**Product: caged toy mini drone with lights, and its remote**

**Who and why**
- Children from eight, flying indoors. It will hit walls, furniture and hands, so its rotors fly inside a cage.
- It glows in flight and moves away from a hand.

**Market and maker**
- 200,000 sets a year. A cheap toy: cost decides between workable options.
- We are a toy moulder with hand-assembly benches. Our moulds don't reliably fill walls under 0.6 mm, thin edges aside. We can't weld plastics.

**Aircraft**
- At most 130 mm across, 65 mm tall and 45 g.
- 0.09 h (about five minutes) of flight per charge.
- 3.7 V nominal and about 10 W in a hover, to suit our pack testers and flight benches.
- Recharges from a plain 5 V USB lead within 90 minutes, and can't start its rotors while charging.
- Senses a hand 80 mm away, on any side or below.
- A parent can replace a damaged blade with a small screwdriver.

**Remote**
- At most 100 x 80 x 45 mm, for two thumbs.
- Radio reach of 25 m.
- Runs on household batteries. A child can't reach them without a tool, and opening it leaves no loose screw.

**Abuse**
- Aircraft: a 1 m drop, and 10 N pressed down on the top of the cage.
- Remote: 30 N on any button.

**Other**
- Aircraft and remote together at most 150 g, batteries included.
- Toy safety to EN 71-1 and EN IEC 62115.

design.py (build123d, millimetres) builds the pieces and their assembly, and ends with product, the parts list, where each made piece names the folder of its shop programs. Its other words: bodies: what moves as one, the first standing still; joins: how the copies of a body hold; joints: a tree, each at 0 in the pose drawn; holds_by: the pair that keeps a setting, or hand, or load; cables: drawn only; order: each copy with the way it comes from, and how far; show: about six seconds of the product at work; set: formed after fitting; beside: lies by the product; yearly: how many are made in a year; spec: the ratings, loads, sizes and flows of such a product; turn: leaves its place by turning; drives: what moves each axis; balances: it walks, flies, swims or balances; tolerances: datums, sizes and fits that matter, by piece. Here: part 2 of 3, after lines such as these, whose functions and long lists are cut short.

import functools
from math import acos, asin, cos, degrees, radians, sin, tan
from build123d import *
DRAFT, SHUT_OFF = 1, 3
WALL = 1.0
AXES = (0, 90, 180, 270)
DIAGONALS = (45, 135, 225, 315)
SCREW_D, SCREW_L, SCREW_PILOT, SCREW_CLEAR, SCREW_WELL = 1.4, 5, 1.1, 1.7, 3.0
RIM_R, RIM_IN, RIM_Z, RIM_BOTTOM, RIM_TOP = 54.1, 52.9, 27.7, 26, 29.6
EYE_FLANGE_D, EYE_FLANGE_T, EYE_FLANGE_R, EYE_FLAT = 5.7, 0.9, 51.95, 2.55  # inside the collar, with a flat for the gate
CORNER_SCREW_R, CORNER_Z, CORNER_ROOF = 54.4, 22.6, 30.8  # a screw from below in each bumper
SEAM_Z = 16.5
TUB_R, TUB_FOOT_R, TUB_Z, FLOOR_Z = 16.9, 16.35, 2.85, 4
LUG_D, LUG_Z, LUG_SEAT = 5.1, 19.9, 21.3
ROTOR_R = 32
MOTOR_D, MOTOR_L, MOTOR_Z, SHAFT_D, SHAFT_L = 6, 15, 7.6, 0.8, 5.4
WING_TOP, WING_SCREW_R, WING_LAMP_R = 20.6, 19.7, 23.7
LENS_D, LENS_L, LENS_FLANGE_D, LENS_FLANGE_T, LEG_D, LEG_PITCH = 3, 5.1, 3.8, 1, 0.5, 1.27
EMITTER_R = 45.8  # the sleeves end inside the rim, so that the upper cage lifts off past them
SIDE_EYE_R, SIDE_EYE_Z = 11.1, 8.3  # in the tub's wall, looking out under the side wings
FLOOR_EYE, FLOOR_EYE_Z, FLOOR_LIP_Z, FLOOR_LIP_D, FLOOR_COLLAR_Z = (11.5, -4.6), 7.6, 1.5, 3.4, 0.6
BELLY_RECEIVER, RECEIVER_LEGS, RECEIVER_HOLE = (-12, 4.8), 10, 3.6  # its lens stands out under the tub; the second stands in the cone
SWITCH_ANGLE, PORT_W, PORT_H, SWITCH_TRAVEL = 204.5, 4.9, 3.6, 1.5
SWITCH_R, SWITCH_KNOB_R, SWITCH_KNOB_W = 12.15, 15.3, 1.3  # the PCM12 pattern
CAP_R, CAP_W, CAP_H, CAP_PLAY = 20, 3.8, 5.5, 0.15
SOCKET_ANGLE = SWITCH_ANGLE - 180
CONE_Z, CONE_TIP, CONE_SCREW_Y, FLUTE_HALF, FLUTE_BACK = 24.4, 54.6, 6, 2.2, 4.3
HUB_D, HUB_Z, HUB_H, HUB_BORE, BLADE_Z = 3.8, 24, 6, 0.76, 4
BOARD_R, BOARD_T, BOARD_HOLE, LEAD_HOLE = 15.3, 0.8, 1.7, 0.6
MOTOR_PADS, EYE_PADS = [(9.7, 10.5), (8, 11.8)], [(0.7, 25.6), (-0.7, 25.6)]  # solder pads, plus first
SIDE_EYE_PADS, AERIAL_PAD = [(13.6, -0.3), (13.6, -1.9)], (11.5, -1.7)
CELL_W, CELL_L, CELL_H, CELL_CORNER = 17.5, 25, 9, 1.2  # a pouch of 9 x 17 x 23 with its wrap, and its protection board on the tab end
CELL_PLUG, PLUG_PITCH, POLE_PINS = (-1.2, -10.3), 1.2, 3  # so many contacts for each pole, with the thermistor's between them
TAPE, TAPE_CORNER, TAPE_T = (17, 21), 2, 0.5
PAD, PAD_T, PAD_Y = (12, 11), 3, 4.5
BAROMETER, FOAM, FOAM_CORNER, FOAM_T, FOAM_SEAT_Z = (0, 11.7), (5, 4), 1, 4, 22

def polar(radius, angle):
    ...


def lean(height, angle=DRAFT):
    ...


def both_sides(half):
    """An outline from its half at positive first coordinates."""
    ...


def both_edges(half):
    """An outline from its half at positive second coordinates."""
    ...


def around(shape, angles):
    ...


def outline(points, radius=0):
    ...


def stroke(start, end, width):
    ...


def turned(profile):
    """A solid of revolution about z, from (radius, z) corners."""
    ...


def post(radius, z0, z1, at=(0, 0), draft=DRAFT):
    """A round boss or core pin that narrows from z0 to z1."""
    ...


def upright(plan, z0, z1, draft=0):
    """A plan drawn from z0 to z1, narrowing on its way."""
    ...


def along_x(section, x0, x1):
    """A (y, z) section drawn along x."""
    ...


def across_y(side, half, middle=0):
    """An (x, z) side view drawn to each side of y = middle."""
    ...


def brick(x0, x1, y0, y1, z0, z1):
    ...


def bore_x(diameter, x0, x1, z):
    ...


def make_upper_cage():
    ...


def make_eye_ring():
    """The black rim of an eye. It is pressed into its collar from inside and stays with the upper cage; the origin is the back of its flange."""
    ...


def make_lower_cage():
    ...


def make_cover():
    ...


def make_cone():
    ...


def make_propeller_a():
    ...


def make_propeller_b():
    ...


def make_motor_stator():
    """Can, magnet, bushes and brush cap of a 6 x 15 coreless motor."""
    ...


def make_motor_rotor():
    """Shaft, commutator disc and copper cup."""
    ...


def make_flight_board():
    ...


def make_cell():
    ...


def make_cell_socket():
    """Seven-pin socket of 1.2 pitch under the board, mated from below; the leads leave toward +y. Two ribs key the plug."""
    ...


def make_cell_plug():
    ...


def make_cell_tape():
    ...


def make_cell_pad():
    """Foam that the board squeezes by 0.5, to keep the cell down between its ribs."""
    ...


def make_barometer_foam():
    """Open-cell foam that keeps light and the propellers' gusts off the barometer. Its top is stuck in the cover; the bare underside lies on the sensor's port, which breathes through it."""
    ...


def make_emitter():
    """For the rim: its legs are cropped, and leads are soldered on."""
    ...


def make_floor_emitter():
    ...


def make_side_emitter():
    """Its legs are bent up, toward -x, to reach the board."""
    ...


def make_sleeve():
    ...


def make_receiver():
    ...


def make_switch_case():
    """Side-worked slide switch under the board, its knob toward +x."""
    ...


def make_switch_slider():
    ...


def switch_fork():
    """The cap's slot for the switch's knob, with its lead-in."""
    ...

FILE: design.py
def make_switch_cap():
    """It slides in the tub's port, between its flange inside the wall and its head outside, and its fork takes the switch's knob. The origin is the switch's."""
    top, sill, stem = -0.1, CAP_PLAY - PORT_H, (PORT_W - SWITCH_TRAVEL) / 2 - CAP_PLAY
    with BuildPart() as cap:
        for z, inset in ((top, 0), (-CAP_H, lean(CAP_H))):
            add(Pos(0, 0, z) * outline(both_edges([(TUB_R + 0.05 + inset, CAP_W / 2 - inset), (CAP_R - inset, CAP_W / 2 - inset)]), 0.9))
        loft(ruled=True)
        add(upright(outline(both_edges([(13.95, 3.6), (15.05, 3.6), (15.05, stem), (TUB_R + 1, stem)])), top, sill, DRAFT))
        add(switch_fork(), mode=Mode.SUBTRACT)
    return cap.part


def make_socket():
    """Two-pin charging socket of 1.25 pitch under the board, its mouth toward +x; behind it stand two feet and the pins, drawn as far as the board."""
    with BuildPart() as socket:
        add(brick(12.2, 16.4, -2.15, 2.15, -3.4, 0))
        add([brick(10.9, 12.2, y - 0.35, y + 0.35, -1.2, 0) for y in (-1.8, 1.8)])
        add([brick(11.75, 12.2, y - 0.15, y + 0.15, -2.2, 0) for y in (-0.625, 0.625)])
        add(brick(13.2, 16.4, -1.65, 1.65, -2.9, -0.6), mode=Mode.SUBTRACT)
        add([brick(13.1, 15.6, y - 0.15, y + 0.15, -2.2, -1.9) for y in (-0.625, 0.625)])
    return socket.part


def tapping_screw(d, length):
    """Pan head with a cross recess; the origin is under the head."""
    with BuildPart() as screw:
        add(turned([(0, -length), (0.1 * d, -length), (d / 2, 0.8 * d - length), (d / 2, 0), (0.95 * d, 0), (0.95 * d, 0.48 * d), (0.67 * d, 0.83 * d), (0, 0.83 * d)]))
        add(around(across_y(outline(both_sides([(0.55 * d, 0.84 * d), (0.15 * d, 0.3 * d)])), 0.1 * d), (0, 90)), mode=Mode.SUBTRACT)
    return screw.part


def make_screw():
    return tapping_screw(SCREW_D, SCREW_L)


# ---------------------------------------------------------------- remote
# Its own frame: x to the right, y toward the nose, z out of the face, the seam of the shells at z = 0.

SHELL_WALL, LIP_H, REAR_DEPTH = 2, 1.2, 18.5
LIP_INSET, LIP_PLAY = 1.1, 0.18
SOUND_SLOTS, SOUND_SLOT_W, SOUND_SLOT_H = (-9, -6, -3, 0, 3, 6, 9), 1.6, 2.8  # in front of the buzzer
LOBE = [(17.7, -22), (24.7, -29), (32.3, -34.8), (37.2, -36.5), (41, -34.8), (44.1, -29.6), (45, -21), (44.2, -4.4), (42.1, 8.9), (38.4, 18.4),
        (33.5, 21.6), (22, 24.2), (14, 23.4), (8, 17), (7, 0), (11, -13)]
FRONT_CROWN, FRONT_LEVELS = (28, 2), [(1, 0), (0.99, 2.2), (0.955, 4.8), (0.87, 7.2), (0.73, 8.6), (0.55, 9.2)]  # share of the outline, z
REAR_CROWN, REAR_LEVELS = (32, -6), [(1, 0), (0.99, -3.5), (0.96, -8.5), (0.885, -13.3), (0.74, -16.8), (0.56, -REAR_DEPTH)]
DECK_EDGE, DECK_Z, SPINE_Z, STRIP_Z, KEY_SEAT = -22.4, 9.5, 11.3, 10.2, 7.8
NOSE = [(11.4, 31.2), (14.6, 25.3), (14.6, 10)]
SPINE = [(6.6, 11.5), (7.7, 9), (8.2, -1.5), (3.9, -17)]
GRIP_LINE = [(18.2, -18.6), (28.9, -18.6), (36.7, -25), (40.9, -37)]
STICK, STICK_TURNS, PIVOT_Z, STICK_TILT = (30, 3.8), (0, 90), 5.5, 25
BEZEL_R, BEZEL_IN, WINDOW, WINDOW_CORNER = 12.4, 11, 16.3, 5.5
SKIRT_R, SKIRT_ANGLE, THUMB_R, THUMB_Z, STEM_D, STEM_FLAT, STEM_L = 10.5, 68, 6.3, 13.4, 3, 0.9, 11.5
KEY_ARC, KEY_ARC_R, KEY_ANGLES, STRIP_W = (29.5, 3.5), 17.6, (169.5, 198, 226.5, 255), 7.8
KEY_D, POWER_KEY_D, KEY_PLAY, KEY_TRAVEL = 5.2, 10.7, 0.5, 0.25
KEY_FLOAT = 0.35  # between a key's flange and the shell, so that no switch is held down
SHOULDER, SHOULDER_ANGLE, SHOULDER_W, SHOULDER_H, SHOULDER_Z = (28.6, 23.5), 77, 12.4, 6, -3.3
PCB_TOP, PCB_T, TACT_H, SIDE_TACT_X = -1.5, 1.6, 12, -6.6
PCB = [(19, 19.3), (35, 15.6), (38.5, 8), (38.5, -13), (33, -18.3)]
SHELL_SCREWS, PCB_SCREW, DOOR_SCREW = [(36, -25), (7.3, 25.3)], (34.3, -12), (28.8, -7.5)
REMOTE_PADS, REMOTE_AERIAL_PAD = [(17.5, 16), (-16, -16.4)], (4.9, 10.3)  # plus first
PCB_RESTS = [(7, -9), (17, 12)]
BIG_SCREW_D, BIG_SCREW_L, BIG_PILOT, BIG_CLEAR, SHELL_SEAT = 2, 6, 1.6, 2.3, -2.2
BAY_Y, BAY_HALF, BAY_END, BAY_FLOOR, BAY_WALL, DOOR_T = -0.8, 16.3, 24.25, -6.2, 1.2, 1.5
AAA_D, AAA_L, AAA_PITCH, AAA_Z = 10.3, 44.3, 10.8, -11.5  # IEC LR03
CONTACT_T, CONTACT_W, CONTACT_H, BOSS_D, BOSS_H, TAG_W, TAG_FOLD = 0.2, 9.6, 9.4, 2, 0.6, 2, 1.2
BRIDGE_CONTACT, END_CONTACT = (AAA_PITCH + CONTACT_W, (-AAA_PITCH / 2, AAA_PITCH / 2)), (CONTACT_W, (0,))  # width, bosses
CONTACT_ROWS = (AAA_PITCH / 2, -AAA_PITCH)  # of a bridge and an end contact, on the right end wall
SPRING_D, SPRING_WIRE, SPRING_COILS, SPRING_FREE = 4, 0.35, 3.5, 6.2  # within the 4.3 of an LR03's minus face; 2.7 N on a cell, 1.8 N on the shortest
SPRING_L = 2 * (BAY_END - CONTACT_T) - BOSS_H - AAA_L
DOOR_SCREW_L, SCREW_NECK_D, SCREW_NECK_L = 12, 1.45, 7.4  # the door's screw is captive: it backs 4 out of its pilot, and its thread meets the door's boss only after 4.2
DOOR_BOSS_D, DOOR_BOSS_H, DOOR_PILOT_DEPTH = 4, 3.2, 8  # from the door's outside
DOOR_TONGUES = (-AAA_PITCH, AAA_PITCH)


def pair(point):
    return [point, (-point[0], point[1])]


def key_places():
    return [place for angle in KEY_ANGLES for place in pair(tuple(c + v for c, v in zip(KEY_ARC, polar(KEY_ARC_R, angle))))]


def key_switches():
    """Each face key's switch, and how it is turned: its leads lie across the row of keys."""
    return [*zip(key_places(), (side * angle for angle in KEY_ANGLES for side in (1, -1))), ((0, 0), 90)]


def shoulder_places():
    """Each shoulder key's frame: the origin on its face, +x outward."""
    return [Pos(side * SHOULDER[0], SHOULDER[1]) * Rot(0, 0, 90 - side * (90 - SHOULDER_ANGLE)) for side in (1, -1)]


def left_and_right(shape):
    return [shape, shape.mirror(Plane.YZ)]


def lobe_face(crown, share, inset):
    """A level section of one half of the body with its grip."""
    points = [Vector(*crown) + (Vector(*p) - Vector(*crown)) * share for p in LOBE]
    normals = [(points[k - 1] - points[(k + 1) % len(points)]).normalized() for k in range(len(points))]
    points = [p + Vector(n.Y, -n.X) * inset for p, n in zip(points, normals)]
    steps = [0]
    for a, b in zip(LOBE, [*LOBE[1:], LOBE[0]]):
        steps.append(steps[-1] + (Vector(*b) - Vector(*a)).length)
    turn = 14  # the spline's joint lies inside the body
    points, steps = points[turn:] + points[:turn], steps[turn:-1] + [s + steps[-1] for s in steps[:turn + 1]]
    return Face(Wire([Edge.make_spline(points, periodic=True, parameters=steps)]))


def lobe(crown, levels, inset=0):
    """The body's half, or the room in it, which runs on past the seam."""
    way, last = (1 if levels[-1][1] > 0 else -1), len(levels) - 1
    sections = []
    for k, (share, z) in enumerate(levels):
        slope = radians(85 * (k / last) ** 1.4)
        sections.append(Pos(0, 0, z - way * inset * (sin(slope) if k else 1)) * lobe_face(crown, share, inset * cos(slope)))
    with BuildPart() as solid:
        loft(sections)
    return solid.part


def nose_plan(inset):
    return outline(both_sides([(NOSE[0][0] - 0.6 * inset, NOSE[0][1] - inset), (NOSE[1][0] - inset, NOSE[1][1] - 0.25 * inset), (NOSE[2][0] - inset, NOSE[2][1])]))


def seam_plan(inset):
    with BuildSketch() as plan:
        add(left_and_right(lobe_face(FRONT_CROWN, 1, inset)))
        add([nose_plan(inset), outline(both_sides([(22, 15), (22, DECK_EDGE + inset)]))])
    return plan.sketch


def facets(half):
    with BuildPart() as solid:
        ConvexPolyhedron([(side * x, y, z) for x, y, z in half for side in (1, -1)])
    return solid.part


def front_middle(inset):
    """The deck, the nose and the spine between them, or the room under them."""
    w, foot = inset, -inset
    deck = facets([(21, DECK_EDGE + w, foot), (21, 14, foot), (12.5, DECK_EDGE + 0.4 + w, 7 - w / 2), (21, -20.8 + w, 3 - w / 2),
                   (11.8 - w / 3, -20.7 + w * 0.6, DECK_Z - w), (18.5 - w / 3, -13.2 + w / 3, DECK_Z - w), (18.5 - w / 3, 6, DECK_Z - w), (9, 13, DECK_Z - w)])
    nose = facets([(NOSE[0][0] - 0.6 * w, NOSE[0][1] - w, foot), (NOSE[1][0] - w, NOSE[1][1] - w / 4, foot), (NOSE[2][0] - w, NOSE[2][1], foot),
                   (11.2 - 0.6 * w, 30.9 - w, 6.5 - w / 3), (14.3 - w, 25.2 - w / 4, 5.5 - w / 2), (10.2 - w / 2, 29.7 - 0.7 * w, 9 - 0.8 * w),
                   (8.3 - w / 2, 20, SPINE_Z - w), (6.5 - w / 2, 10.5, SPINE_Z - w), (12 - w, 11, 7.3 - w / 2)])
    with BuildSketch() as spine:
        add(outline(both_sides([(x - 0.8 * w, max(y, SPINE[-1][1] + w)) for x, y in SPINE])))
        fillet(spine.vertices().group_by(Axis.Y)[0], 4.2 - 0.6 * w)
    return [deck, nose, upright(spine.sketch, 7, SPINE_Z - w, 3)]


def bezel(radius, foot):
    with BuildPart() as mound:
        with BuildSketch(Plane.XZ):
            with BuildLine():
                arc = CenterArc((0, PIVOT_Z), radius, DRAFT, 90 - DRAFT)
                Polyline(arc @ 1, (0, foot), (radius + lean(PIVOT_Z - foot), foot), arc @ 0)
            make_face()
        revolve(axis=Axis.Z)
    return left_and_right(Pos(*STICK) * mound.part)


def key_strip(width, z0, z1):
    with BuildSketch() as plan:
        SlotArc(Pos(*KEY_ARC) * Edge.make_circle(KEY_ARC_R, start_angle=KEY_ANGLES[0] - 2.5, end_angle=KEY_ANGLES[-1] + 7), width)
    return left_and_right(upright(plan.sketch, z0, z1, 2))


@functools.cache
def front_skin():
    with BuildPart() as lip:
        add(upright(seam_plan(LIP_INSET), 0.3, -LIP_H))
        add([place * brick(-6, 2, -9, 9, -2, 0.5) for place in shoulder_places()], mode=Mode.SUBTRACT)
        add(brick(SOUND_SLOTS[0] - 1.5, SOUND_SLOTS[-1] + 1.5, DECK_EDGE, DECK_EDGE + 4, -2, 0.5), mode=Mode.SUBTRACT)
    with BuildPart() as skin:
        add(left_and_right(lobe(FRONT_CROWN, FRONT_LEVELS)))
        with BuildSketch() as line:
            add([stroke(start, end, 0.5) for start, end in zip(GRIP_LINE, GRIP_LINE[1:])])
        add(left_and_right(upright(line.sketch, 0.6, 12) - lobe(FRONT_CROWN, FRONT_LEVELS, 0.35)), mode=Mode.SUBTRACT)
        add(front_middle(0))
        add(bezel(BEZEL_R, 0.5))
        add(key_strip(STRIP_W, 6.5, STRIP_Z))
        add(lip.part)
        add([post(2.3, 1, PCB_TOP, at, 0) for at in pair(PCB_SCREW)])
    return skin.part


@functools.cache
def front_room():
    with BuildPart() as room:
        add(left_and_right(lobe(FRONT_CROWN, FRONT_LEVELS, SHELL_WALL)))
        add(front_middle(SHELL_WALL))
        add(key_strip(STRIP_W - 0.2, KEY_SEAT, 12), mode=Mode.SUBTRACT)
        add(key_strip(STRIP_W - 0.4, 5, KEY_SEAT))
        add(bezel(BEZEL_IN, -1))
        add([post(2.2, 12, -0.6, at) for screw in SHELL_SCREWS for at in pair(screw)], mode=Mode.SUBTRACT)
        add([post(2.25, 12, PCB_TOP, at) for at in pair(PCB_SCREW)], mode=Mode.SUBTRACT)
    return room.part


def front_pilots():
    return [post(BIG_PILOT / 2 + 0.04, -2, 4.8, at, 0.6) for screw in (*SHELL_SCREWS, PCB_SCREW) for at in pair(screw)]


def front_openings():
    window = outline(both_sides([(WINDOW / 2, WINDOW / 2), (WINDOW / 2, -WINDOW / 2)]), WINDOW_CORNER)
    return [*[Pos(*at) * upright(window, PIVOT_Z + 5, 20) for at in pair(STICK)], post((POWER_KEY_D + KEY_PLAY) / 2, 12, 9, draft=0),
            *[post((KEY_D + KEY_PLAY) / 2, 12, 7, at, 0) for at in key_places()]]


def seam_notches():
    """The rear shell's notches for the shoulder keys and the buzzer's sound."""
    half = SHOULDER_W / 2 + KEY_PLAY / 2
    notch = along_x(outline(both_sides([(half + lean(6.5), 0), (half, SHOULDER_Z - SHOULDER_H / 2 - KEY_PLAY / 2)])), -5, 2)
    slot = across_y(outline(both_sides([(SOUND_SLOT_W / 2 + lean(SOUND_SLOT_H), 0), (SOUND_SLOT_W / 2, -SOUND_SLOT_H)])), 3, DECK_EDGE)
    return [*[place * notch for place in shoulder_places()], *[Pos(x, 0) * slot for x in SOUND_SLOTS]]


@functools.cache
def make_front_shell():
    with BuildPart() as shell:
        add(front_skin())
        add(front_room(), mode=Mode.SUBTRACT)
        add(front_pilots() + front_openings(), mode=Mode.SUBTRACT)
    return shell.part


def rear_middle(inset):
    """The battery hump and the nose, or the room in them."""
    hump = outline(both_sides([(28.5 - inset, 20.6 - inset), (28.5 - inset, DECK_EDGE + inset)]), 4 - inset)
    return [upright(hump, inset / 2, inset - REAR_DEPTH, 2), upright(nose_plan(inset), inset / 2, inset - 9, 4)]


def door_plan(play):
    with BuildSketch() as plan:
        with Locations((0, BAY_Y)):
            RectangleRounded(2 * (BAY_END + BAY_WALL + play), 2 * (BAY_HALF + 0.9 + play), 1.5)
        with Locations((DOOR_SCREW[0] - 2, DOOR_SCREW[1])):
            SlotCenterToCenter(4, 6.6 + 2 * play)
    return plan.sketch


def contact_places():
    """The frames of the two bridges and the two end contacts: the origin on the end wall at the bay's floor, +x along the wall, +z toward the cells."""
    ends = [Pos(0, BAY_Y) * Rot(0, 0, turn) for turn in (0, 180)]
    return [[end * Plane((BAY_END, y, BAY_FLOOR), (0, 1, 0), (-1, 0, 0)).location for end in ends] for y in CONTACT_ROWS]


def battery_bay():
    """All that the rear shell leaves free from its back: door recess, bay, contact slots and screw holes."""
    mouth = DOOR_T - REAR_DEPTH
    span, lips = (BAY_END - 2, BAY_END + 1), BAY_END - 1.35
    with BuildPart() as end:
        for y, (width, _) in zip(CONTACT_ROWS, (BRIDGE_CONTACT, END_CONTACT)):
            side = [(BAY_END + 0.12, mouth - 0.5), (BAY_END, BAY_FLOOR), (BAY_END - 0.4, BAY_FLOOR), (BAY_END - 0.52, mouth - 0.5)]
            add(across_y(outline(side), width, y) & along_x(outline([(y + v, z) for v, z in both_sides([(width / 2 - 0.07, BAY_FLOOR), (width / 2 + 0.05, mouth - 0.5)])]), *span))
            add(along_x(outline([(y + v, z) for v, z in both_sides([(width / 2 - 1, BAY_FLOOR), (width / 2 - 0.85, mouth - 0.5)])]), span[0], BAY_END - 0.1))
            add(brick(BAY_END - 1, BAY_END, y - TAG_W / 2 - 0.4, y + TAG_W / 2 + 0.4, BAY_FLOOR - 1, BAY_FLOOR + BAY_WALL))
    with BuildPart() as bay:
        add(upright(door_plan(0.15), -REAR_DEPTH - 1, mouth))
        add(upright(Pos(0, BAY_Y) * outline(both_sides([(lips, BAY_HALF + 0.1), (lips, -BAY_HALF - 0.1)])), mouth - 0.5, BAY_FLOOR, 0.6))
        add([Pos(0, BAY_Y) * copy for copy in around(end.part, (0, 180))])
        add([brick(-15, 15, BAY_Y + y - 0.5, BAY_Y + y + 0.5, BAY_FLOOR - 2.2, BAY_FLOOR) for y in (-AAA_PITCH / 2, AAA_PITCH / 2)], mode=Mode.SUBTRACT)
        add(post(DOOR_BOSS_D / 2 + 0.3, mouth - 0.5, DOOR_BOSS_H + 0.2 - REAR_DEPTH, DOOR_SCREW))
        add(post(BIG_CLEAR / 2 + 0.08, mouth, DOOR_PILOT_DEPTH - REAR_DEPTH, DOOR_SCREW, 0.6))
        add(post(BIG_PILOT / 2 + 0.08, mouth, DOOR_SCREW_L + 0.6 - REAR_DEPTH, DOOR_SCREW, 0.6))
        add([brick(-BAY_END - BAY_WALL - 0.15, 0.3 - BAY_END, BAY_Y + y - 2.15, BAY_Y + y + 2.15, mouth - 0.5, mouth + 1.3) for y in DOOR_TONGUES])
    wells = [Pos(*at) * turned([(0, -20), (2.25, -20), (2.05, SHELL_SEAT), (BIG_CLEAR / 2, SHELL_SEAT), (BIG_CLEAR / 2, -0.6), (0, -0.6)]) for screw in SHELL_SCREWS for at in pair(screw)]
    return [bay.part, *wells]


@functools.cache
def rear_skin():
    with BuildPart() as skin:
        add(left_and_right(lobe(REAR_CROWN, REAR_LEVELS)))
        add(rear_middle(0))
    return skin.part


@functools.cache
def rear_room():
    mouth = DOOR_T - REAR_DEPTH
    with BuildPart() as room:
        add(left_and_right(lobe(REAR_CROWN, REAR_LEVELS, SHELL_WALL)))
        add(rear_middle(SHELL_WALL))
        add(upright(seam_plan(LIP_INSET - LIP_PLAY), 0.5, -LIP_H - 0.1))
        box = outline(both_sides([(BAY_END + BAY_WALL + 0.25, BAY_HALF + BAY_WALL + 0.2), (BAY_END + BAY_WALL + 0.25, -BAY_HALF - BAY_WALL - 0.2)]), 1)
        add(upright(Pos(0, BAY_Y) * box, -REAR_DEPTH, BAY_FLOOR + BAY_WALL, DRAFT), mode=Mode.SUBTRACT)
        add(upright(door_plan(1.2), -REAR_DEPTH, mouth + 1.2), mode=Mode.SUBTRACT)
        add([post(radius, -REAR_DEPTH, height - REAR_DEPTH, DOOR_SCREW) for radius, height in ((DOOR_BOSS_D / 2 + 1.5, DOOR_BOSS_H + 1.4), (2.35, DOOR_SCREW_L + 1.6))], mode=Mode.SUBTRACT)
        add([post(1, BAY_FLOOR, PCB_TOP - PCB_T, at) for rest in PCB_RESTS for at in pair(rest)], mode=Mode.SUBTRACT)
        for screw in SHELL_SCREWS:
            add([Pos(*at) * turned([(0, -20), (3.35, -20), (3.1, 0), (2.3, 0), (2.02, -0.6), (0, -0.6)]) for at in pair(screw)], mode=Mode.SUBTRACT)
        for place in shoulder_places():
            for side in (1, -1):
                rib = outline([(KEY_FLOAT / 2 - 2 + x, side * (SHOULDER_W / 2 + 0.9 + y)) for x, y in both_sides([(2.2 - KEY_FLOAT / 2, 0.6), (2.2 - KEY_FLOAT / 2, -0.6)])])
                add(place * upright(rib, -14, -LIP_H - 0.2, 0.6), mode=Mode.SUBTRACT)
        for y in DOOR_TONGUES:
            pocket = Pos(-BAY_END - 2.1, BAY_Y + y) * outline(both_sides([(1.03, 2.4), (1.03, -2.4)]))
            add(upright(pocket, BAY_FLOOR + 2, mouth - 0.1, 0.6))
    return room.part


@functools.cache
def make_rear_shell():
    with BuildPart() as shell:
        add(rear_skin())
        add(rear_room(), mode=Mode.SUBTRACT)
        add(battery_bay() + seam_notches(), mode=Mode.SUBTRACT)
    return shell.part


def make_battery_door():
    with BuildPart() as door:
        add(upright(door_plan(0), -REAR_DEPTH, DOOR_T - REAR_DEPTH))
        tongue = [(1.05, -0.2), (1.05, 0.1), (-0.25, 1.1), (-2.65, 1.1), (-2.65, 0), (-1.05, 0), (-1.05, -0.2)]
        add([across_y(outline([(x - BAY_END, z + DOOR_T - REAR_DEPTH) for x, z in tongue]), 1.9, BAY_Y + y) for y in DOOR_TONGUES])
        add(post(DOOR_BOSS_D / 2, DOOR_T - REAR_DEPTH, DOOR_BOSS_H - REAR_DEPTH, DOOR_SCREW))
        add(Pos(*DOOR_SCREW, -REAR_DEPTH) * turned([(0, 0), (2.1, 0), (BIG_PILOT / 2, 2.1 - BIG_PILOT / 2), (BIG_PILOT / 2, DOOR_BOSS_H), (0, DOOR_BOSS_H)]), mode=Mode.SUBTRACT)
    return door.part


def stick_cap_skin():
    """Skirt, neck and dished thumb rest with its ticks for grip."""
    with BuildPart() as skin:
        with BuildSketch(Plane.XZ):
            with BuildLine():
                skirt = CenterArc((0, 0), SKIRT_R, 90 - SKIRT_ANGLE, SKIRT_ANGLE - 14)
                Polyline(skirt @ 0, (0, (skirt @ 0).Y), (0, THUMB_Z + 1.5))
                dish = ThreePointArc((0, THUMB_Z + 1.5), (2.5, THUMB_Z + 1.6), (THUMB_R - 1.2, THUMB_Z + 2))
                edge = ThreePointArc(dish @ 1, (THUMB_R - 0.45, THUMB_Z + 1.55), (THUMB_R, THUMB_Z + 0.6))
                Polyline(edge @ 1, (THUMB_R - 0.4, THUMB_Z + 0.2), (2.55, THUMB_Z - 0.2), skirt @ 1)
            make_face()
        revolve(axis=Axis.Z)
        add(around(brick(3.9, 6.3, -0.25, 0.25, THUMB_Z + 1.6, THUMB_Z + 3), range(0, 360, 18)), mode=Mode.SUBTRACT)
    return skin.part


def stick_cap_room():
    """The hollow of the skirt, and the socket for the stem."""
    with BuildPart() as room:
        with BuildSketch(Plane.XZ):
            with BuildLine():
                hollow = CenterArc((0, 0), SKIRT_R - WALL, 20, 54.5)
                Polyline(hollow @ 1, (2.45, 6.5), (0, 6.5), (0, (hollow @ 0).Y), hollow @ 0)
            make_face()
        revolve(axis=Axis.Z)
        add([upright(stem_section(-0.08), 6, STEM_L), post(0.8, STEM_L - 0.1, THUMB_Z + 0.2)])
    return room.part


def make_stick_cap():
    """The origin is the stick's pivot."""
    with BuildPart() as cap:
        add(stick_cap_skin())
        add(stick_cap_room(), mode=Mode.SUBTRACT)
    return cap.part


def stem_section(play=0):
    with BuildSketch() as section:
        Circle((STEM_D + play) / 2)
        split(bisect_by=Plane.YZ.offset(STEM_FLAT + play / 2), keep=Keep.BOTTOM)
    return section.sketch


def make_stick_module():
    """The frame with its two potentiometers; the origin is the pivot."""
    foot, throat = PCB_TOP - PIVOT_Z, STEM_D / 2 / cos(radians(STICK_TILT)) + 0.02
    with BuildPart() as module:
        add(upright(outline(both_sides([(6.2, 6.2), (6.2, -6.2)]), 1), foot, 2.2))
        add(around(brick(6, 8.2, -4, 4, foot, 1.4), (180, 270)))
        add([bore_x(6.1, -4.65, 4.65, 0), bore_x(1.6, -5.8, 5.8, 0)], mode=Mode.SUBTRACT)
        add(along_x(outline(both_sides([(throat + lean(3, STICK_TILT), 3), (throat, 0)])), -4.65, 4.65), mode=Mode.SUBTRACT)
    return module.part


def make_stick_yoke():
    throat = STEM_D / 2 / cos(radians(STICK_TILT)) + 0.02
    with BuildPart() as yoke:
        add([bore_x(6, -4.6, 4.6, 0), bore_x(1.5, -5.7, 5.7, 0)])
        add(across_y(outline(both_sides([(throat + lean(3.1, STICK_TILT), 3.1), (throat, 0), (throat + lean(3.1, STICK_TILT), -3.1)])), STEM_D / 2 + 0.05), mode=Mode.SUBTRACT)
        add(bore_x(1.3, -3, 3, 0).rotate(Axis.Z, 90), mode=Mode.SUBTRACT)
    return yoke.part


def make_stick_stem():
    with BuildPart() as stem:
        add([post(STEM_D / 2, -1.4, 6.3, draft=0), upright(stem_section(), 6, STEM_L), bore_x(1.2, -2.7, 2.7, 0).rotate(Axis.Z, 90)])
    return stem.part


def make_small_key():
    """The origin is its seat in the shell; it rests on its switch's plunger."""
    pad, foot = TACT_H + PCB_TOP - KEY_SEAT, -KEY_FLOAT - 0.9
    with BuildPart() as key:
        add(turned([(1.72, foot), (3.35, foot), (3.35, -KEY_FLOAT), (KEY_D / 2, -KEY_FLOAT), (KEY_D / 2 - lean(3.3), 3.3), (KEY_D / 2 - 0.5, 3.75), (0, 3.9), (0, pad), (1.62, pad)]))
    return key.part


def make_power_key():
    """The origin is its seat in the shell; it rests on its switch's plunger."""
    pad, foot = TACT_H + PCB_TOP - (SPINE_Z - SHELL_WALL), -KEY_FLOAT - 0.9
    with BuildPart() as key:
        add(turned([(4.3, foot), (6.1, foot), (6.1, -KEY_FLOAT), (POWER_KEY_D / 2, -KEY_FLOAT), (POWER_KEY_D / 2 - lean(2.4), 2.4), (POWER_KEY_D / 2 - 0.6, 2.9), (0, 3.1), (0, pad), (1.2, pad), (1.3, 1.8), (4.25, 1.7)]))
    return key.part


def make_shoulder_key():
    """The origin is the middle of its face; it is pressed toward -z."""
    with BuildPart() as key:
        add(upright(outline(both_sides([(SHOULDER_H / 2, SHOULDER_W / 2), (SHOULDER_H / 2, -SHOULDER_W / 2)]), 0.8), -4.2, 0, DRAFT))
        add(upright(outline(both_sides([(SHOULDER_H / 2, SHOULDER_W / 2 + 1.2), (SHOULDER_H / 2, -SHOULDER_W / 2 - 1.2)]), 0.8), -5.2, -4.2))
        for side in (1, -1):
            add(upright(outline([(x, side * y) for x, y in both_sides([(SHOULDER_H / 2 - WALL, SHOULDER_W / 2 - WALL), (SHOULDER_H / 2 - WALL, 0.8)])]), -5.2, -1.2, DRAFT), mode=Mode.SUBTRACT)
    return key.part


def make_key_switch():
    """Tactile switch 6 x 6; the origin is on the board."""
    with BuildPart() as case:
        add(brick(-3, 3, -3, 3, 0, 3.5))
        add(turned([(0, 1.5 - KEY_TRAVEL), (2.25, 1.5 - KEY_TRAVEL), (2.25, 2.8), (1.8, 2.8), (1.8, 3.5), (0, 3.5)]), mode=Mode.SUBTRACT)
    return case.part


def make_key_plunger():
    return turned([(0, 1.5), (2.2, 1.5), (2.2, 2.8), (1.75, 2.8), (1.75, 4), (1.5, TACT_H), (0, TACT_H)])


def make_shoulder_switch():
    """Side-worked tactile switch under the board; the origin is on the board under its front, its plunger toward +x."""
    with BuildPart() as case:
        add(brick(-3.5, 0, -2.35, 2.35, -1.65, 0))
        add([brick(-2 - KEY_TRAVEL, -1, -1.75, 1.75, -1.35, -0.3), brick(-1, 0, -1.35, 1.35, -1.35, -0.3)], mode=Mode.SUBTRACT)
    return case.part


def make_shoulder_plunger():
    with BuildPart() as plunger:
        add([brick(-2, -1, -1.7, 1.7, -1.3, -0.35), brick(-1, -5.2 - SIDE_TACT_X, -1.3, 1.3, -1.3, -0.35)])
    return plunger.part


def remote_board_plan():
    return outline(both_sides(PCB), 1.5)


def make_remote_board():
    with BuildPart() as board:
        extrude(remote_board_plan(), PCB_T)
        with Locations(*pair(PCB_SCREW)):
            Hole(BIG_CLEAR / 2)
    return board.part


def contact_outline(width, tag):
    """A contact in the flat: it stands on y = 0, and its tag points to -y."""
    half = width / 2 - 0.22
    return both_sides([(half, CONTACT_H), (half, 0.6), (half - 0.6, 0), (TAG_W / 2, 0), (TAG_W / 2, -tag)])


def contact(width, cells, folded=True):
    """A plate with a boss for each cell: the plus pip bears on it, or a spring stands round it. The tag is folded over the bay's wall."""
    through = BAY_WALL + CONTACT_T
    with BuildPart() as plate:
        extrude(outline(contact_outline(width, through + TAG_FOLD * (not folded))), CONTACT_T)
        if folded:
            add(brick(-TAG_W / 2, TAG_W / 2, -through, -BAY_WALL, -TAG_FOLD, 0))
        for x in cells:
            boss = Pos(x, BAY_FLOOR - AAA_Z) * turned([(0, 0), (BOSS_D / 2 + BOSS_H, 0), (BOSS_D / 2, BOSS_H), (0, BOSS_H)])
            add(Pos(0, 0, CONTACT_T) * boss)
            add(boss, mode=Mode.SUBTRACT)
    return plate.part


def make_bridge_contact():
    return contact(*BRIDGE_CONTACT)


def make_end_contact():
    return contact(*END_CONTACT)


def make_cell_spring():
    with BuildPart() as spring:
        with BuildSketch():
            Circle(SPRING_D / 2)
            Circle(SPRING_D / 2 - SPRING_WIRE, mode=Mode.SUBTRACT)
        extrude(amount=SPRING_L)
    return spring.part


def make_aaa_cell():
    half = AAA_D / 2
    return turned([(0, 0), (half - 0.4, 0), (half, 0.5), (half, 42.6), (half - 0.4, 43.1), (1.85, 43.1), (1.85, AAA_L), (0, AAA_L)])


def make_big_screw():
    return tapping_screw(BIG_SCREW_D, BIG_SCREW_L)


def make_door_screw():
    """Countersunk head on a neck that stays in the door; the origin is its top face."""
    with BuildPart() as screw:
        add(turned([(0, -DOOR_SCREW_L), (0.6, -DOOR_SCREW_L), (BIG_SCREW_D / 2, 0.8 - DOOR_SCREW_L), (BIG_SCREW_D / 2, -SCREW_NECK_L),
                    (SCREW_NECK_D / 2, -SCREW_NECK_L), (SCREW_NECK_D / 2, SCREW_NECK_D / 2 - 2.1), (1.9, -0.2), (1.9, 0), (0, 0)]))
        add(around(across_y(outline(both_sides([(1.1, 0.1), (0.3, -1)])), 0.2), (0, 90)), mode=Mode.SUBTRACT)
    return screw.part


# ---------------------------------------------------------------- assembly

# name, angle of its arm, angle of its blades, hand
ROTORS = [("front right", 45, -45, -1), ("front left", 135, 41, 1), ("rear left", 225, -40, -1), ("rear right", 315, 37, 1)]
REMOTE = Pos(18, -98, REAR_DEPTH) * Rot(0, 0, -17)
UP, DOWN, FLIP = [0, 0, 1], [0, 0, -1], Rot(180, 0, 0)


def point(place, *local):
    return [round(v, 3) for v in (place * Pos(*local)).position]


def way(place, *local):
    return [round(v, 5) for v in (place * Pos(*local)).position - place.position]


def copies(name, first, last):
    return [f"{name}-{k}" for k in range(first, last + 1)]


def cable(d, colour, place, *points):
    """A lead through points that are given in the frame of place."""
    ways = [Vector(*points[min(k + 1, len(points) - 1)]) - Vector(*points[max(k - 1, 0)]) for k in range(len(points))]
    return {"d": d, "finish": f"{colour} plastic", "through": [["airframe", point(place, *p), way(place, *w.normalized())] for p, w in zip(points, ways)]}


motor_places = [Pos(*polar(ROTOR_R, arm), MOTOR_Z) for _, arm, _, _ in ROTORS]
propeller_places = [Pos(*polar(ROTOR_R, arm), HUB_Z) * Rot(0, 0, blades) for _, arm, blades, _ in ROTORS]
eye_places = [Rot(0, 0, angle) * Pos(EMITTER_R, 0, RIM_Z) * Rot(0, 90, 0) for angle in (90, 270)]
side_eye_places = [Rot(0, 0, angle) * Pos(SIDE_EYE_R, 0, SIDE_EYE_Z) * Rot(0, 90, 0) for angle in (0, 180)]
floor_eye_place = Pos(*FLOOR_EYE, FLOOR_EYE_Z) * Rot(0, 0, 90) * FLIP
receiver_places = [Pos(*BELLY_RECEIVER, SEAM_Z - RECEIVER_LEGS) * FLIP, Pos(0, 0, SEAM_Z + BOARD_T + RECEIVER_LEGS) * Rot(0, 0, 90)]
switch_place, socket_place = (Pos(0, 0, SEAM_Z) * Rot(0, 0, angle) for angle in (SWITCH_ANGLE, SOCKET_ANGLE))
stick_places = [REMOTE * Pos(*at, PIVOT_Z) * Rot(0, 0, turn) for at, turn in zip(pair(STICK), STICK_TURNS)]
key_switch_places = [REMOTE * Pos(*at, PCB_TOP) * Rot(0, 0, turn) for at, turn in key_switches()]
side_switch_places = [REMOTE * place * Pos(SIDE_TACT_X, 0, PCB_TOP - PCB_T) for place in shoulder_places()]
bridge_places, end_contact_places = ([REMOTE * place for place in places] for places in contact_places())
spring_places = [REMOTE * Pos(0, BAY_Y + k * AAA_PITCH, AAA_Z) * Rot(0, 90 if k else -90, 0) * Pos(0, 0, CONTACT_T - BAY_END) for k in (-1, 0, 1)]

if __name__ == "__main__":
    stator, rotor, propeller_a, propeller_b = make_motor_stator(), make_motor_rotor(), make_propeller_a(), make_propeller_b()
    emitter, side_emitter, receiver, sleeve, eye_ring = make_emitter(), make_side_emitter(), make_receiver(), make_sleeve(), make_eye_ring()
    screw, big_screw = make_screw(), make_big_screw()
    stick_module, stick_yoke, stick_stem, stick_cap = make_stick_module(), make_stick_yoke(), make_stick_stem(), make_stick_cap()
    key_switch, key_plunger, small_key = make_key_switch(), make_key_plunger(), make_small_key()
    shoulder_switch, shoulder_plunger, shoulder_key = make_shoulder_switch(), make_shoulder_plunger(), make_shoulder_key()
    bridge_contact, end_contact, cell_spring, aaa_cell = make_bridge_contact(), make_end_contact(), make_cell_spring(), make_aaa_cell()
    assembly = Compound(children=[
        Pos() * make_lower_cage(),  # Lower cage-1
        Pos() * make_upper_cage(),  # Upper cage-1
        Pos() * make_cover(),  # Body cover-1
        Pos() * make_cone(),  # Light cone-1
        *[place * stator for place in motor_places],  # Motor stator
        *[place * rotor for place in motor_places],  # Motor rotor
        *[place * propeller_a for place in propeller_places[0::2]],  # Propeller A
        *[place * propeller_b for place in propeller_places[1::2]],  # Propeller B
        Pos(0, 0, SEAM_Z) * make_flight_board(),  # Flight board-1
        Pos(*BAROMETER, FOAM_SEAT_Z - FOAM_T) * make_barometer_foam(),  # Barometer foam-1
        switch_place * make_switch_case(),  # Power switch-1
        switch_place * Pos(0, -SWITCH_TRAVEL / 2) * make_switch_slider(),  # Power switch slider-1
        switch_place * Pos(0, -SWITCH_TRAVEL / 2) * make_switch_cap(),  # Switch cap-1
        socket_place * make_socket(),  # Charging socket-1
        Pos(*CELL_PLUG, SEAM_Z) * make_cell_socket(),  # Battery socket-1
        Pos(*CELL_PLUG, SEAM_Z) * make_cell_plug(),  # Battery plug-1
        Pos(0, 0, FLOOR_Z) * make_cell_tape(),  # Cell tape-1
        Pos(0, 0, FLOOR_Z + TAPE_T) * make_cell(),  # Battery-1
        Pos(0, 0, FLOOR_Z + TAPE_T + CELL_H) * make_cell_tape(),  # Cell tape-2
        Pos(0, PAD_Y, FLOOR_Z + 2 * TAPE_T + CELL_H) * make_cell_pad(),  # Cell pad-1
        *[place * emitter for place in eye_places],  # Infrared emitter
        *[place * side_emitter for place in side_eye_places],  # Side infrared emitter
        floor_eye_place * make_floor_emitter(),  # Floor infrared emitter-1
        *[place * Pos(0, 0, LENS_FLANGE_T) * sleeve for place in (*eye_places, *side_eye_places, floor_eye_place)],  # Shade sleeve

        *[place * Pos(0, 0, EYE_FLANGE_R - EMITTER_R) * eye_ring for place in eye_places],  # Eye ring
        *[place * receiver for place in receiver_places],  # Infrared receiver
        *[Pos(*polar(WING_SCREW_R, angle), SEAM_Z + BOARD_T + WALL) * screw for angle in AXES],  # Screw
        *[Pos(0, y, CONE_Z + WALL) * screw for y in (CONE_SCREW_Y, -CONE_SCREW_Y)],  # Screw
        *[Pos(*polar(CORNER_SCREW_R, angle), LUG_SEAT) * FLIP * screw for angle in DIAGONALS],  # Screw
        REMOTE * make_front_shell(),  # Remote front shell-1
        REMOTE * make_rear_shell(),  # Remote rear shell-1
        REMOTE * make_battery_door(),  # Remote door-1
        REMOTE * Pos(0, 0, PCB_TOP - PCB_T) * make_remote_board(),  # Remote board-1
        *[place * stick_module for place in stick_places],  # Stick module
        *[place * stick_yoke for place in stick_places],  # Stick yoke
        *[place * stick_stem for place in stick_places],  # Stick stem
        *[place * stick_cap for place in stick_places],  # Stick cap
        *[place * key_switch for place in key_switch_places],  # Key switch
        *[place * key_plunger for place in key_switch_places],  # Key plunger
        *[REMOTE * Pos(*at, KEY_SEAT) * small_key for at in key_places()],  # Small key
        REMOTE * Pos(0, 0, SPINE_Z - SHELL_WALL) * make_power_key(),  # Power key-1
        *[place * shoulder_switch for place in side_switch_places],  # Shoulder switch
        *[place * shoulder_plunger for place in side_switch_places],  # Shoulder plunger
        *[REMOTE * place * Pos(0, 0, SHOULDER_Z) * Rot(0, 90, 0) * shoulder_key for place in shoulder_places()],  # Shoulder key
        *[place * bridge_contact for place in bridge_places],  # Bridge contact
        *[place * end_contact for place in end_contact_places],  # End contact
        *[place * cell_spring for place in spring_places],  # Cell spring
        *[place * Pos(0, 0, SPRING_L) * aaa_cell for place in spring_places],  # Remote cell
        *[REMOTE * Pos(*at, SHELL_SEAT) * FLIP * big_screw for place in SHELL_SCREWS for at in pair(place)],  # Remote screw
        *[REMOTE * Pos(*at, PCB_TOP - PCB_T) * FLIP * big_screw for at in pair(PCB_SCREW)],  # Remote screw
        REMOTE * Pos(*DOOR_SCREW, -REAR_DEPTH) * FLIP * make_door_screw(),  # Door screw-1
    ])

BLUE, WHITE, DARK = "#1fb4ee plastic", "#f1f1f3 plastic", "#3c3c3e plastic"
MOTOR = "brushed coreless DC motor 6 x 15, 3.7 V 1.4 A, 1 ohm, 65000 rpm unloaded"
SLIDE_SWITCH = "slide switch SPDT, side-worked, PCM12 pattern, 6 V 0.3 A"
CELL_CONNECTOR = "keyed seven-pin plug and socket, 1.2 pitch, 2 A a contact"
EMITTER = "infrared LED 3 mm, 940 nm, 1.3 V 50 mA"
THUMB_STICK = "thumb stick with two 10k potentiometers and centring spring"
TACT, SIDE_TACT = "tactile switch 6 x 6 x 12, 12 V 50 mA", "tactile switch 4.7 x 3.5, side-worked, 12 V 50 mA"
keys = [*copies("Small key", 1, 8), "Power key-1"]
key_names = [*[f"key {k}" for k in range(1, 9)], "power key"]
sides = ("right", "left")
propellers = ["Propeller A-1", "Propeller B-1", "Propeller A-2", "Propeller B-2"]
emitters = [*copies("Infrared emitter", 1, 2), *copies("Side infrared emitter", 1, 2), "Floor infrared emitter-1"]
sprung_contacts = list(zip(("Bridge contact-2", "Bridge contact-1", "End contact-2"), copies("Cell spring", 1, 3)))
board_top = SEAM_Z + BOARD_T

# A motor's leads climb the channel of its arm, (radius, z), and cross the board, (radius, across, z)
ARM_WAY = [(31.6, MOTOR_Z - 0.25), (30, 6.75), (28.65, 7.25), (28, 8.6), (27.6, 11.4), (25.6, 14), (20, 16.6), (17, 18.1)]
BOARD_WAYS = [[(15.4, -0.2, 19), (14.4, 0.4, 18.6)], [(15.5, 0.7, 19), (14.4, 2, 18.8)]]
RAMP_WAY = [(EMITTER_R - 2, LEG_PITCH, RIM_Z), (42.2, 0.85, 26.6), (40, 0.7, 24.9), (32, 0.7, 20), (28, 0.7, 18.4)]
SLACK_WAYS = [[(19, -13), (12, -9), (13, 0), (6, 7), (9, 15)], [(-19, 8), (-10, 8), (-2, 2), (-1, -9), (-8, -14.5)]]  # the shells lie open while these are soldered
leads = []
for _, arm, _, hand in ROTORS:
    for colour, across, over, pad in zip(("white", "black") if hand < 0 else ("red", "blue"), (-0.3, 0.3), BOARD_WAYS, MOTOR_PADS):
        way_up = [*[(r, across, z) for r, z in ARM_WAY], *over, tuple(Vector(*pad, board_top + 0.2).rotate(Axis.Z, -45))]
        leads.append(cable(0.5, colour, Rot(0, 0, arm), *[(r, -hand * t, z) for r, t, z in way_up]))
for angle in (0, 180):
    for colour, side, pad in zip(("red", "black"), (1, -1), EYE_PADS):
        leads.append(cable(0.4, colour, Rot(0, 0, angle), *[(side * t, r, z) for r, t, z in RAMP_WAY], (*pad, board_top + 0.15)))
for colour, pin in zip((*["red"] * POLE_PINS, "white", *["black"] * POLE_PINS), range(-POLE_PINS, POLE_PINS + 1)):  # 21 to 28 long, so that the cell is plugged in with the board held beside the tub
    x, side, turn = CELL_PLUG[0] + pin * PLUG_PITCH, (-1 if pin < 0 else 1), 3.9 - 0.7 * abs(pin)
    middle, low = x + side * turn, FLOOR_Z + CELL_H + 2 * TAPE_T + 0.35
    loop = [(middle + side * u, v - 5.3, low + 0.15 * k) for k, (u, v) in enumerate(polar(turn, a) for a in (0, 45, 90, 135, 180))]
    out = middle + side * turn
    leads.append(cable(0.6, colour, Pos(), (0.5 * out, -CELL_L / 2, 10), (0.5 * out, -13.9, 12), (0.65 * out, -13, low - 0.3), (0.9 * out, -10, low), *loop, (x, CELL_PLUG[1] + 2.7, SEAM_Z - 0.9)))
leads.append(cable(0.4, "white", Pos(), (*AERIAL_PAD, board_top), (9.5, -1.3, 20.2), (5.4, -0.4, 22.4), (4.4, 0, 27), (3.6, 0, 35), (1.5, 0, 43)))
for colour, plate, slack, pad in zip(("red", "black"), contact_places()[1], SLACK_WAYS, REMOTE_PADS):
    tag = (plate * Pos(0, -BAY_WALL - CONTACT_T - 0.4, -TAG_FOLD / 2)).position
    leads.append(cable(0.8, colour, REMOTE, tuple(tag), *[(x, y, tag.Z) for x, y in slack], (*pad, PCB_TOP - PCB_T - 0.3)))
leads.append(cable(0.4, "white", REMOTE, (*REMOTE_AERIAL_PAD, PCB_TOP), (4.6, 12.5, 2.4), (3.4, 19, 4.5), (2.5, 25, 4.5), (0, 27.3, 4.5), (-2.5, 25, 4.5), (-3.2, 19, 4.5)))

product = {
    "name": "Caged toy quadcopter drone with lights and remote",
    "yearly": 200000,
    "balances": True,
    # Both cages are impact PP: their thin ribs give and whiten in a crash, but don't crack.
    "pieces": {
        "Lower cage": {"folder": "lower_cage", "material": "PP", "finish": BLUE},
        "Upper cage": {"folder": "upper_cage", "material": "PP", "finish": BLUE},
        "Body cover": {"folder": "body_cover", "material": "ABS", "finish": BLUE},
        "Light cone": {"folder": "light_cone", "material": "PC", "finish": "translucent white plastic"},
        "Propeller A": {"folder": "propeller_a", "material": "PA6", "finish": "#2a2a2a plastic"},
        "Propeller B": {"folder": "propeller_b", "material": "PA6", "finish": "#2a2a2a plastic"},
        "Flight board": {"folder": "flight_board", "material": "FR4", "finish": "black"},
        "Cell tape": {"folder": "cell_tape", "material": "foam", "finish": "white foam"},
        "Cell pad": {"folder": "cell_pad", "material": "foam", "finish": "black foam"},
        "Barometer foam": {"folder": "barometer_foam", "material": "foam", "finish": "black foam"},
        "Shade sleeve": {"folder": "shade_sleeve", "material": "silicone", "finish": "black rubber"},
        "Eye ring": {"folder": "eye_ring", "material": "ABS", "finish": "black plastic"},
        "Switch cap": {"folder": "switch_cap", "material": "ABS", "finish": "black plastic"},
        "Motor stator": {"bought": MOTOR, "material": "steel", "finish": "nickel", "grams": 1.5},
        "Motor rotor": {"bought": MOTOR, "material": "steel", "finish": "steel", "grams": 0.3},
        "Battery": {"bought": "lithium-polymer pouch cell 901723, 9 x 17.5 x 25 as a pack, 3.7 V 0.27 Ah 25C, with protection and 10k thermistor", "finish": "#c8552d plastic", "grams": 7.2},
        "Battery socket": {"bought": CELL_CONNECTOR, "finish": "white plastic", "grams": 0.08},
        "Battery plug": {"bought": CELL_CONNECTOR, "finish": "white plastic", "grams": 0.07},
        "Power switch": {"bought": SLIDE_SWITCH, "finish": "steel", "grams": 0.12},
        "Power switch slider": {"bought": SLIDE_SWITCH, "finish": "black plastic", "grams": 0.03},
        "Charging socket": {"bought": "two-pin socket, 1.25 pitch, right-angle, 1 A", "finish": "white plastic", "grams": 0.08},
        "Infrared emitter": {"bought": f"{EMITTER}, legs cropped", "finish": "#16161c plastic", "grams": 0.08},
        "Side infrared emitter": {"bought": f"{EMITTER}, legs formed", "finish": "#16161c plastic", "grams": 0.1},
        "Floor infrared emitter": {"bought": f"{EMITTER}, legs straight", "finish": "#16161c plastic", "grams": 0.1},
        "Infrared receiver": {"bought": "infrared receiver 38 kHz, round 3 mm, open collector, 3 V 1 mA", "finish": "black plastic", "grams": 0.12},
        "Screw": {"bought": "TAPPING 1.4x5"},
        "Remote front shell": {"folder": "remote_front_shell", "material": "ABS", "finish": WHITE},
        "Remote rear shell": {"folder": "remote_rear_shell", "material": "ABS", "finish": WHITE},
        "Remote door": {"folder": "remote_door", "material": "ABS", "finish": WHITE},
        "Stick cap": {"folder": "stick_cap", "material": "ABS", "finish": DARK},
        "Small key": {"folder": "small_key", "material": "ABS", "finish": DARK},
        "Power key": {"folder": "power_key", "material": "ABS", "finish": DARK},
        "Shoulder key": {"folder": "shoulder_key", "material": "ABS", "finish": DARK},
        "Remote board": {"folder": "remote_board", "material": "FR4", "finish": "green"},
        "Bridge contact": {"folder": "bridge_contact", "material": "steel DC01", "finish": "nickel", "set": True},
        "End contact": {"folder": "end_contact", "material": "steel DC01", "finish": "nickel", "set": True},
        "Cell spring": {"folder": "cell_spring", "material": "spring steel", "finish": "nickel"},
        "Stick module": {"bought": THUMB_STICK, "finish": "steel", "grams": 3},
        "Stick yoke": {"bought": THUMB_STICK, "finish": "white plastic", "grams": 0.2},
        "Stick stem": {"bought": THUMB_STICK, "finish": "black plastic", "grams": 0.3},
        "Key switch": {"bought": TACT, "finish": "black plastic", "grams": 0.22},
        "Key plunger": {"bought": TACT, "finish": "black plastic", "grams": 0.1},
        "Shoulder switch": {"bought": SIDE_TACT, "finish": "steel", "grams": 0.06},
        "Shoulder plunger": {"bought": SIDE_TACT, "finish": "black plastic", "grams": 0.01},
        "Remote cell": {"bought": "CELL AAA", "grams": 11.5},
        "Remote screw": {"bought": "TAPPING 2x6"},
        "Door screw": {"bought": "captive countersunk screw for plastics 2 x 12", "material": "steel", "finish": "zinc steel", "grams": 0.22,
                       "threads": [{"male": True, "d": BIG_SCREW_D, "pitch": -0.9, "from": [0, 0, -SCREW_NECK_L], "to": [0, 0, -DOOR_SCREW_L]}]},
    },
    "bodies": {
        "airframe": ["Lower cage-1"],
        **{f"{name} rotor": [f"Motor rotor-{k + 1}", propellers[k]] for k, (name, *_) in enumerate(ROTORS)},
        "power slider": ["Power switch slider-1", "Switch cap-1"],
        **{f"{side} yoke": [f"Stick yoke-{k + 1}"] for k, side in enumerate(sides)},
        **{f"{side} stick": [f"Stick stem-{k + 1}", f"Stick cap-{k + 1}"] for k, side in enumerate(sides)},
        **{name: [f"Key plunger-{k + 1}", keys[k]] for k, name in enumerate(key_names)},
        **{f"{side} shoulder key": [f"Shoulder plunger-{k + 1}", f"Shoulder key-{k + 1}"] for k, side in enumerate(sides)},
    },
    "joins": [
        *[[f"Motor stator-{k}", "Lower cage-1", join] for k in range(1, 5) for join in ("press", "snap")],
        *[[propeller, f"Motor rotor-{k + 1}", "press"] for k, propeller in enumerate(propellers)],
        *[[emitter, f"Shade sleeve-{k}", "press"] for k, emitter in enumerate(emitters, 1)],
        *[[f"Eye ring-{k}", "Upper cage-1", "press"] for k in (1, 2)],
        # the cover's caps squeeze the rim sleeves into their nests
        *[[f"Shade sleeve-{k}", "Lower cage-1", "clamp"] for k in (1, 2)],
        *[["Battery-1", tape, "glue"] for tape in copies("Cell tape", 1, 2)], ["Cell pad-1", "Cell tape-2", "glue"],
        *[[part, "Flight board-1", "solder"] for part in ("Power switch-1", "Charging socket-1", "Battery socket-1", *emitters[2:], *copies("Infrared receiver", 1, 2))],
        ["Barometer foam-1", "Body cover-1", "glue"],
        ["Upper cage-1", "Lower cage-1", "snap"], ["Body cover-1", "Lower cage-1", "snap"],
        *[[part, "Remote board-1", "solder"] for part in (*copies("Stick module", 1, 2), *copies("Key switch", 1, 9), *copies("Shoulder switch", 1, 2))],
        *[[f"Stick cap-{k}", f"Stick stem-{k}", "press"] for k in (1, 2)],
        *[[part, "Remote rear shell-1", "stake"] for part in (*copies("Bridge contact", 1, 2), *copies("End contact", 1, 2))],
        *[[spring, plate, "solder"] for plate, spring in sprung_contacts],
    ],
    "joints": [
        *[{"name": f"{name} rotor", "type": "hinge", "on": "airframe", "moves": f"{name} rotor", "at": point(place, 0, 0, MOTOR_L), "axis": UP} for (name, *_), place in zip(ROTORS, motor_places)],
        {"name": "power switch", "type": "slide", "on": "airframe", "moves": "power slider", "at": point(switch_place, SWITCH_R, 0, -0.7), "axis": way(switch_place, 0, 1, 0),
         "range": [0, SWITCH_TRAVEL], "holds_by": ["Power switch-1", "Power switch slider-1"]},
        *[{"name": name, "type": "hinge", "on": on, "moves": moves, "at": point(stick_places[k], 0, 0, 0), "axis": way(stick_places[k], *axis), "range": [-STICK_TILT, STICK_TILT],
           "holds_by": [f"{part}-{k + 1}" for part in parts]}
          for k, (side, names) in enumerate(zip(sides, (("pitch stick", "roll stick"), ("yaw stick", "throttle stick"))))
          for name, on, moves, axis, parts in ((names[0], "airframe", f"{side} yoke", (1, 0, 0), ("Stick module", "Stick yoke")), (names[1], f"{side} yoke", f"{side} stick", (0, 1, 0), ("Stick yoke", "Stick stem")))],
        *[{"name": name, "type": "slide", "on": "airframe", "moves": name, "at": point(place, 0, 0, 3), "axis": DOWN, "range": [0, KEY_TRAVEL],
           "holds_by": [f"Key switch-{k + 1}", f"Key plunger-{k + 1}"]} for k, (name, place) in enumerate(zip(key_names, key_switch_places))],
        *[{"name": f"{side} shoulder key", "type": "slide", "on": "airframe", "moves": f"{side} shoulder key", "at": point(place, 0, 0, -0.8), "axis": way(place, -1, 0, 0), "range": [0, KEY_TRAVEL],
           "holds_by": [f"Shoulder switch-{k + 1}", f"Shoulder plunger-{k + 1}"]} for k, (side, place) in enumerate(zip(sides, side_switch_places))],
    ],
    # With its propeller a motor hovers at 27000 rpm, 0.46 mN m and 0.9 A. At full throttle the cell sags (0.13 ohm with its leads) and the motor reaches 31000 rpm at 1.2 A:
    # in the cage the four then lift 1.35 times the aircraft at 3.7 V, no more on a fuller cell, as the controller caps them there, and 1.25 times at 3.5 V, where it lands the aircraft.
    "drives": [{"joint": f"{name} rotor", "by": [f"Motor stator-{k + 1}", f"Motor rotor-{k + 1}"], "rated": 0.00055, "peak": 0.0007, "speed": 45000 * 6, "brake": False} for k, (name, *_) in enumerate(ROTORS)],
    "beside": ["Remote rear shell-1"],
    # Aircraft: the cell gives 3.7 V, 2.7 A in a hover and 4.8 A at full throttle, by three red and three black 28 AWG leads and a plug that bears 6 A; the white lead is its thermistor's.
    #   The slide switch joins the cell to the 2.9 V regulator (0.15 A), which feeds controller, radio, gyroscope, barometer, lights and infrared parts,
    #   or, when off, to the board's charger (0.3 A, an hour, 0 to 45 C). The socket takes 5 V by a plain USB lead
    #   Motors 1 to 4, 1.4 A each at most: the cell's plus and a 5.7 A MOSFET with its diode (Q1 to Q4), by a 32 AWG pair in each arm.
    #   They have no brake or encoder; the controller stops them on a long key press, or when the shunt in the cell's minus shows a blocked rotor, and the slide switch cuts them.
    #   Emitters, 15 mA: a controller pin and a resistor each; nose and tail by a pair of leads, the side and floor ones by their legs. Two receivers: 2.9 V and an input each, by their legs.
    # Remote: three AAA cells give 4.5 V, 25 mA (10 uA in standby), by a lead from each end contact, to a 3.3 V regulator (0.25 A). Each board has 31 mm of wire as its aerial, which ends free.
    "cables": leads,
    # the leads are laid with their parts, soldered from above once each board is in, and fixed by a dot of glue at their pads;
    # the cell's plug is crimped to its leads, and goes into the board just before the board is laid in
    "order": [
        {"put": ["Lower cage-1"]},
        *[{"put": [f"Motor stator-{k}", f"Motor rotor-{k}"], "from": UP, "travel": 25} for k in range(1, 5)],
        *[{"group": f"sleeved emitter {k}", "steps": [{"put": [emitter]}, {"put": [f"Shade sleeve-{k}"], "from": way(place, 0, 0, 1), "travel": 8}]}
          for k, (emitter, place) in enumerate(zip(emitters, (*eye_places, *side_eye_places, floor_eye_place)), 1)],
        *[{"put": [f"@sleeved emitter {k}"], "from": UP, "travel": 25} for k in (1, 2)],
        {"group": "padded cell", "steps": [
            {"put": ["Battery-1"]},
            {"put": ["Cell tape-1"], "from": DOWN, "travel": 10},
            *[{"put": [layer], "from": UP, "travel": 10} for layer in ("Cell tape-2", "Cell pad-1")]]},
        {"put": ["@padded cell"], "from": UP, "travel": 25},
        {"put": ["Switch cap-1"], "from": UP, "travel": 25},
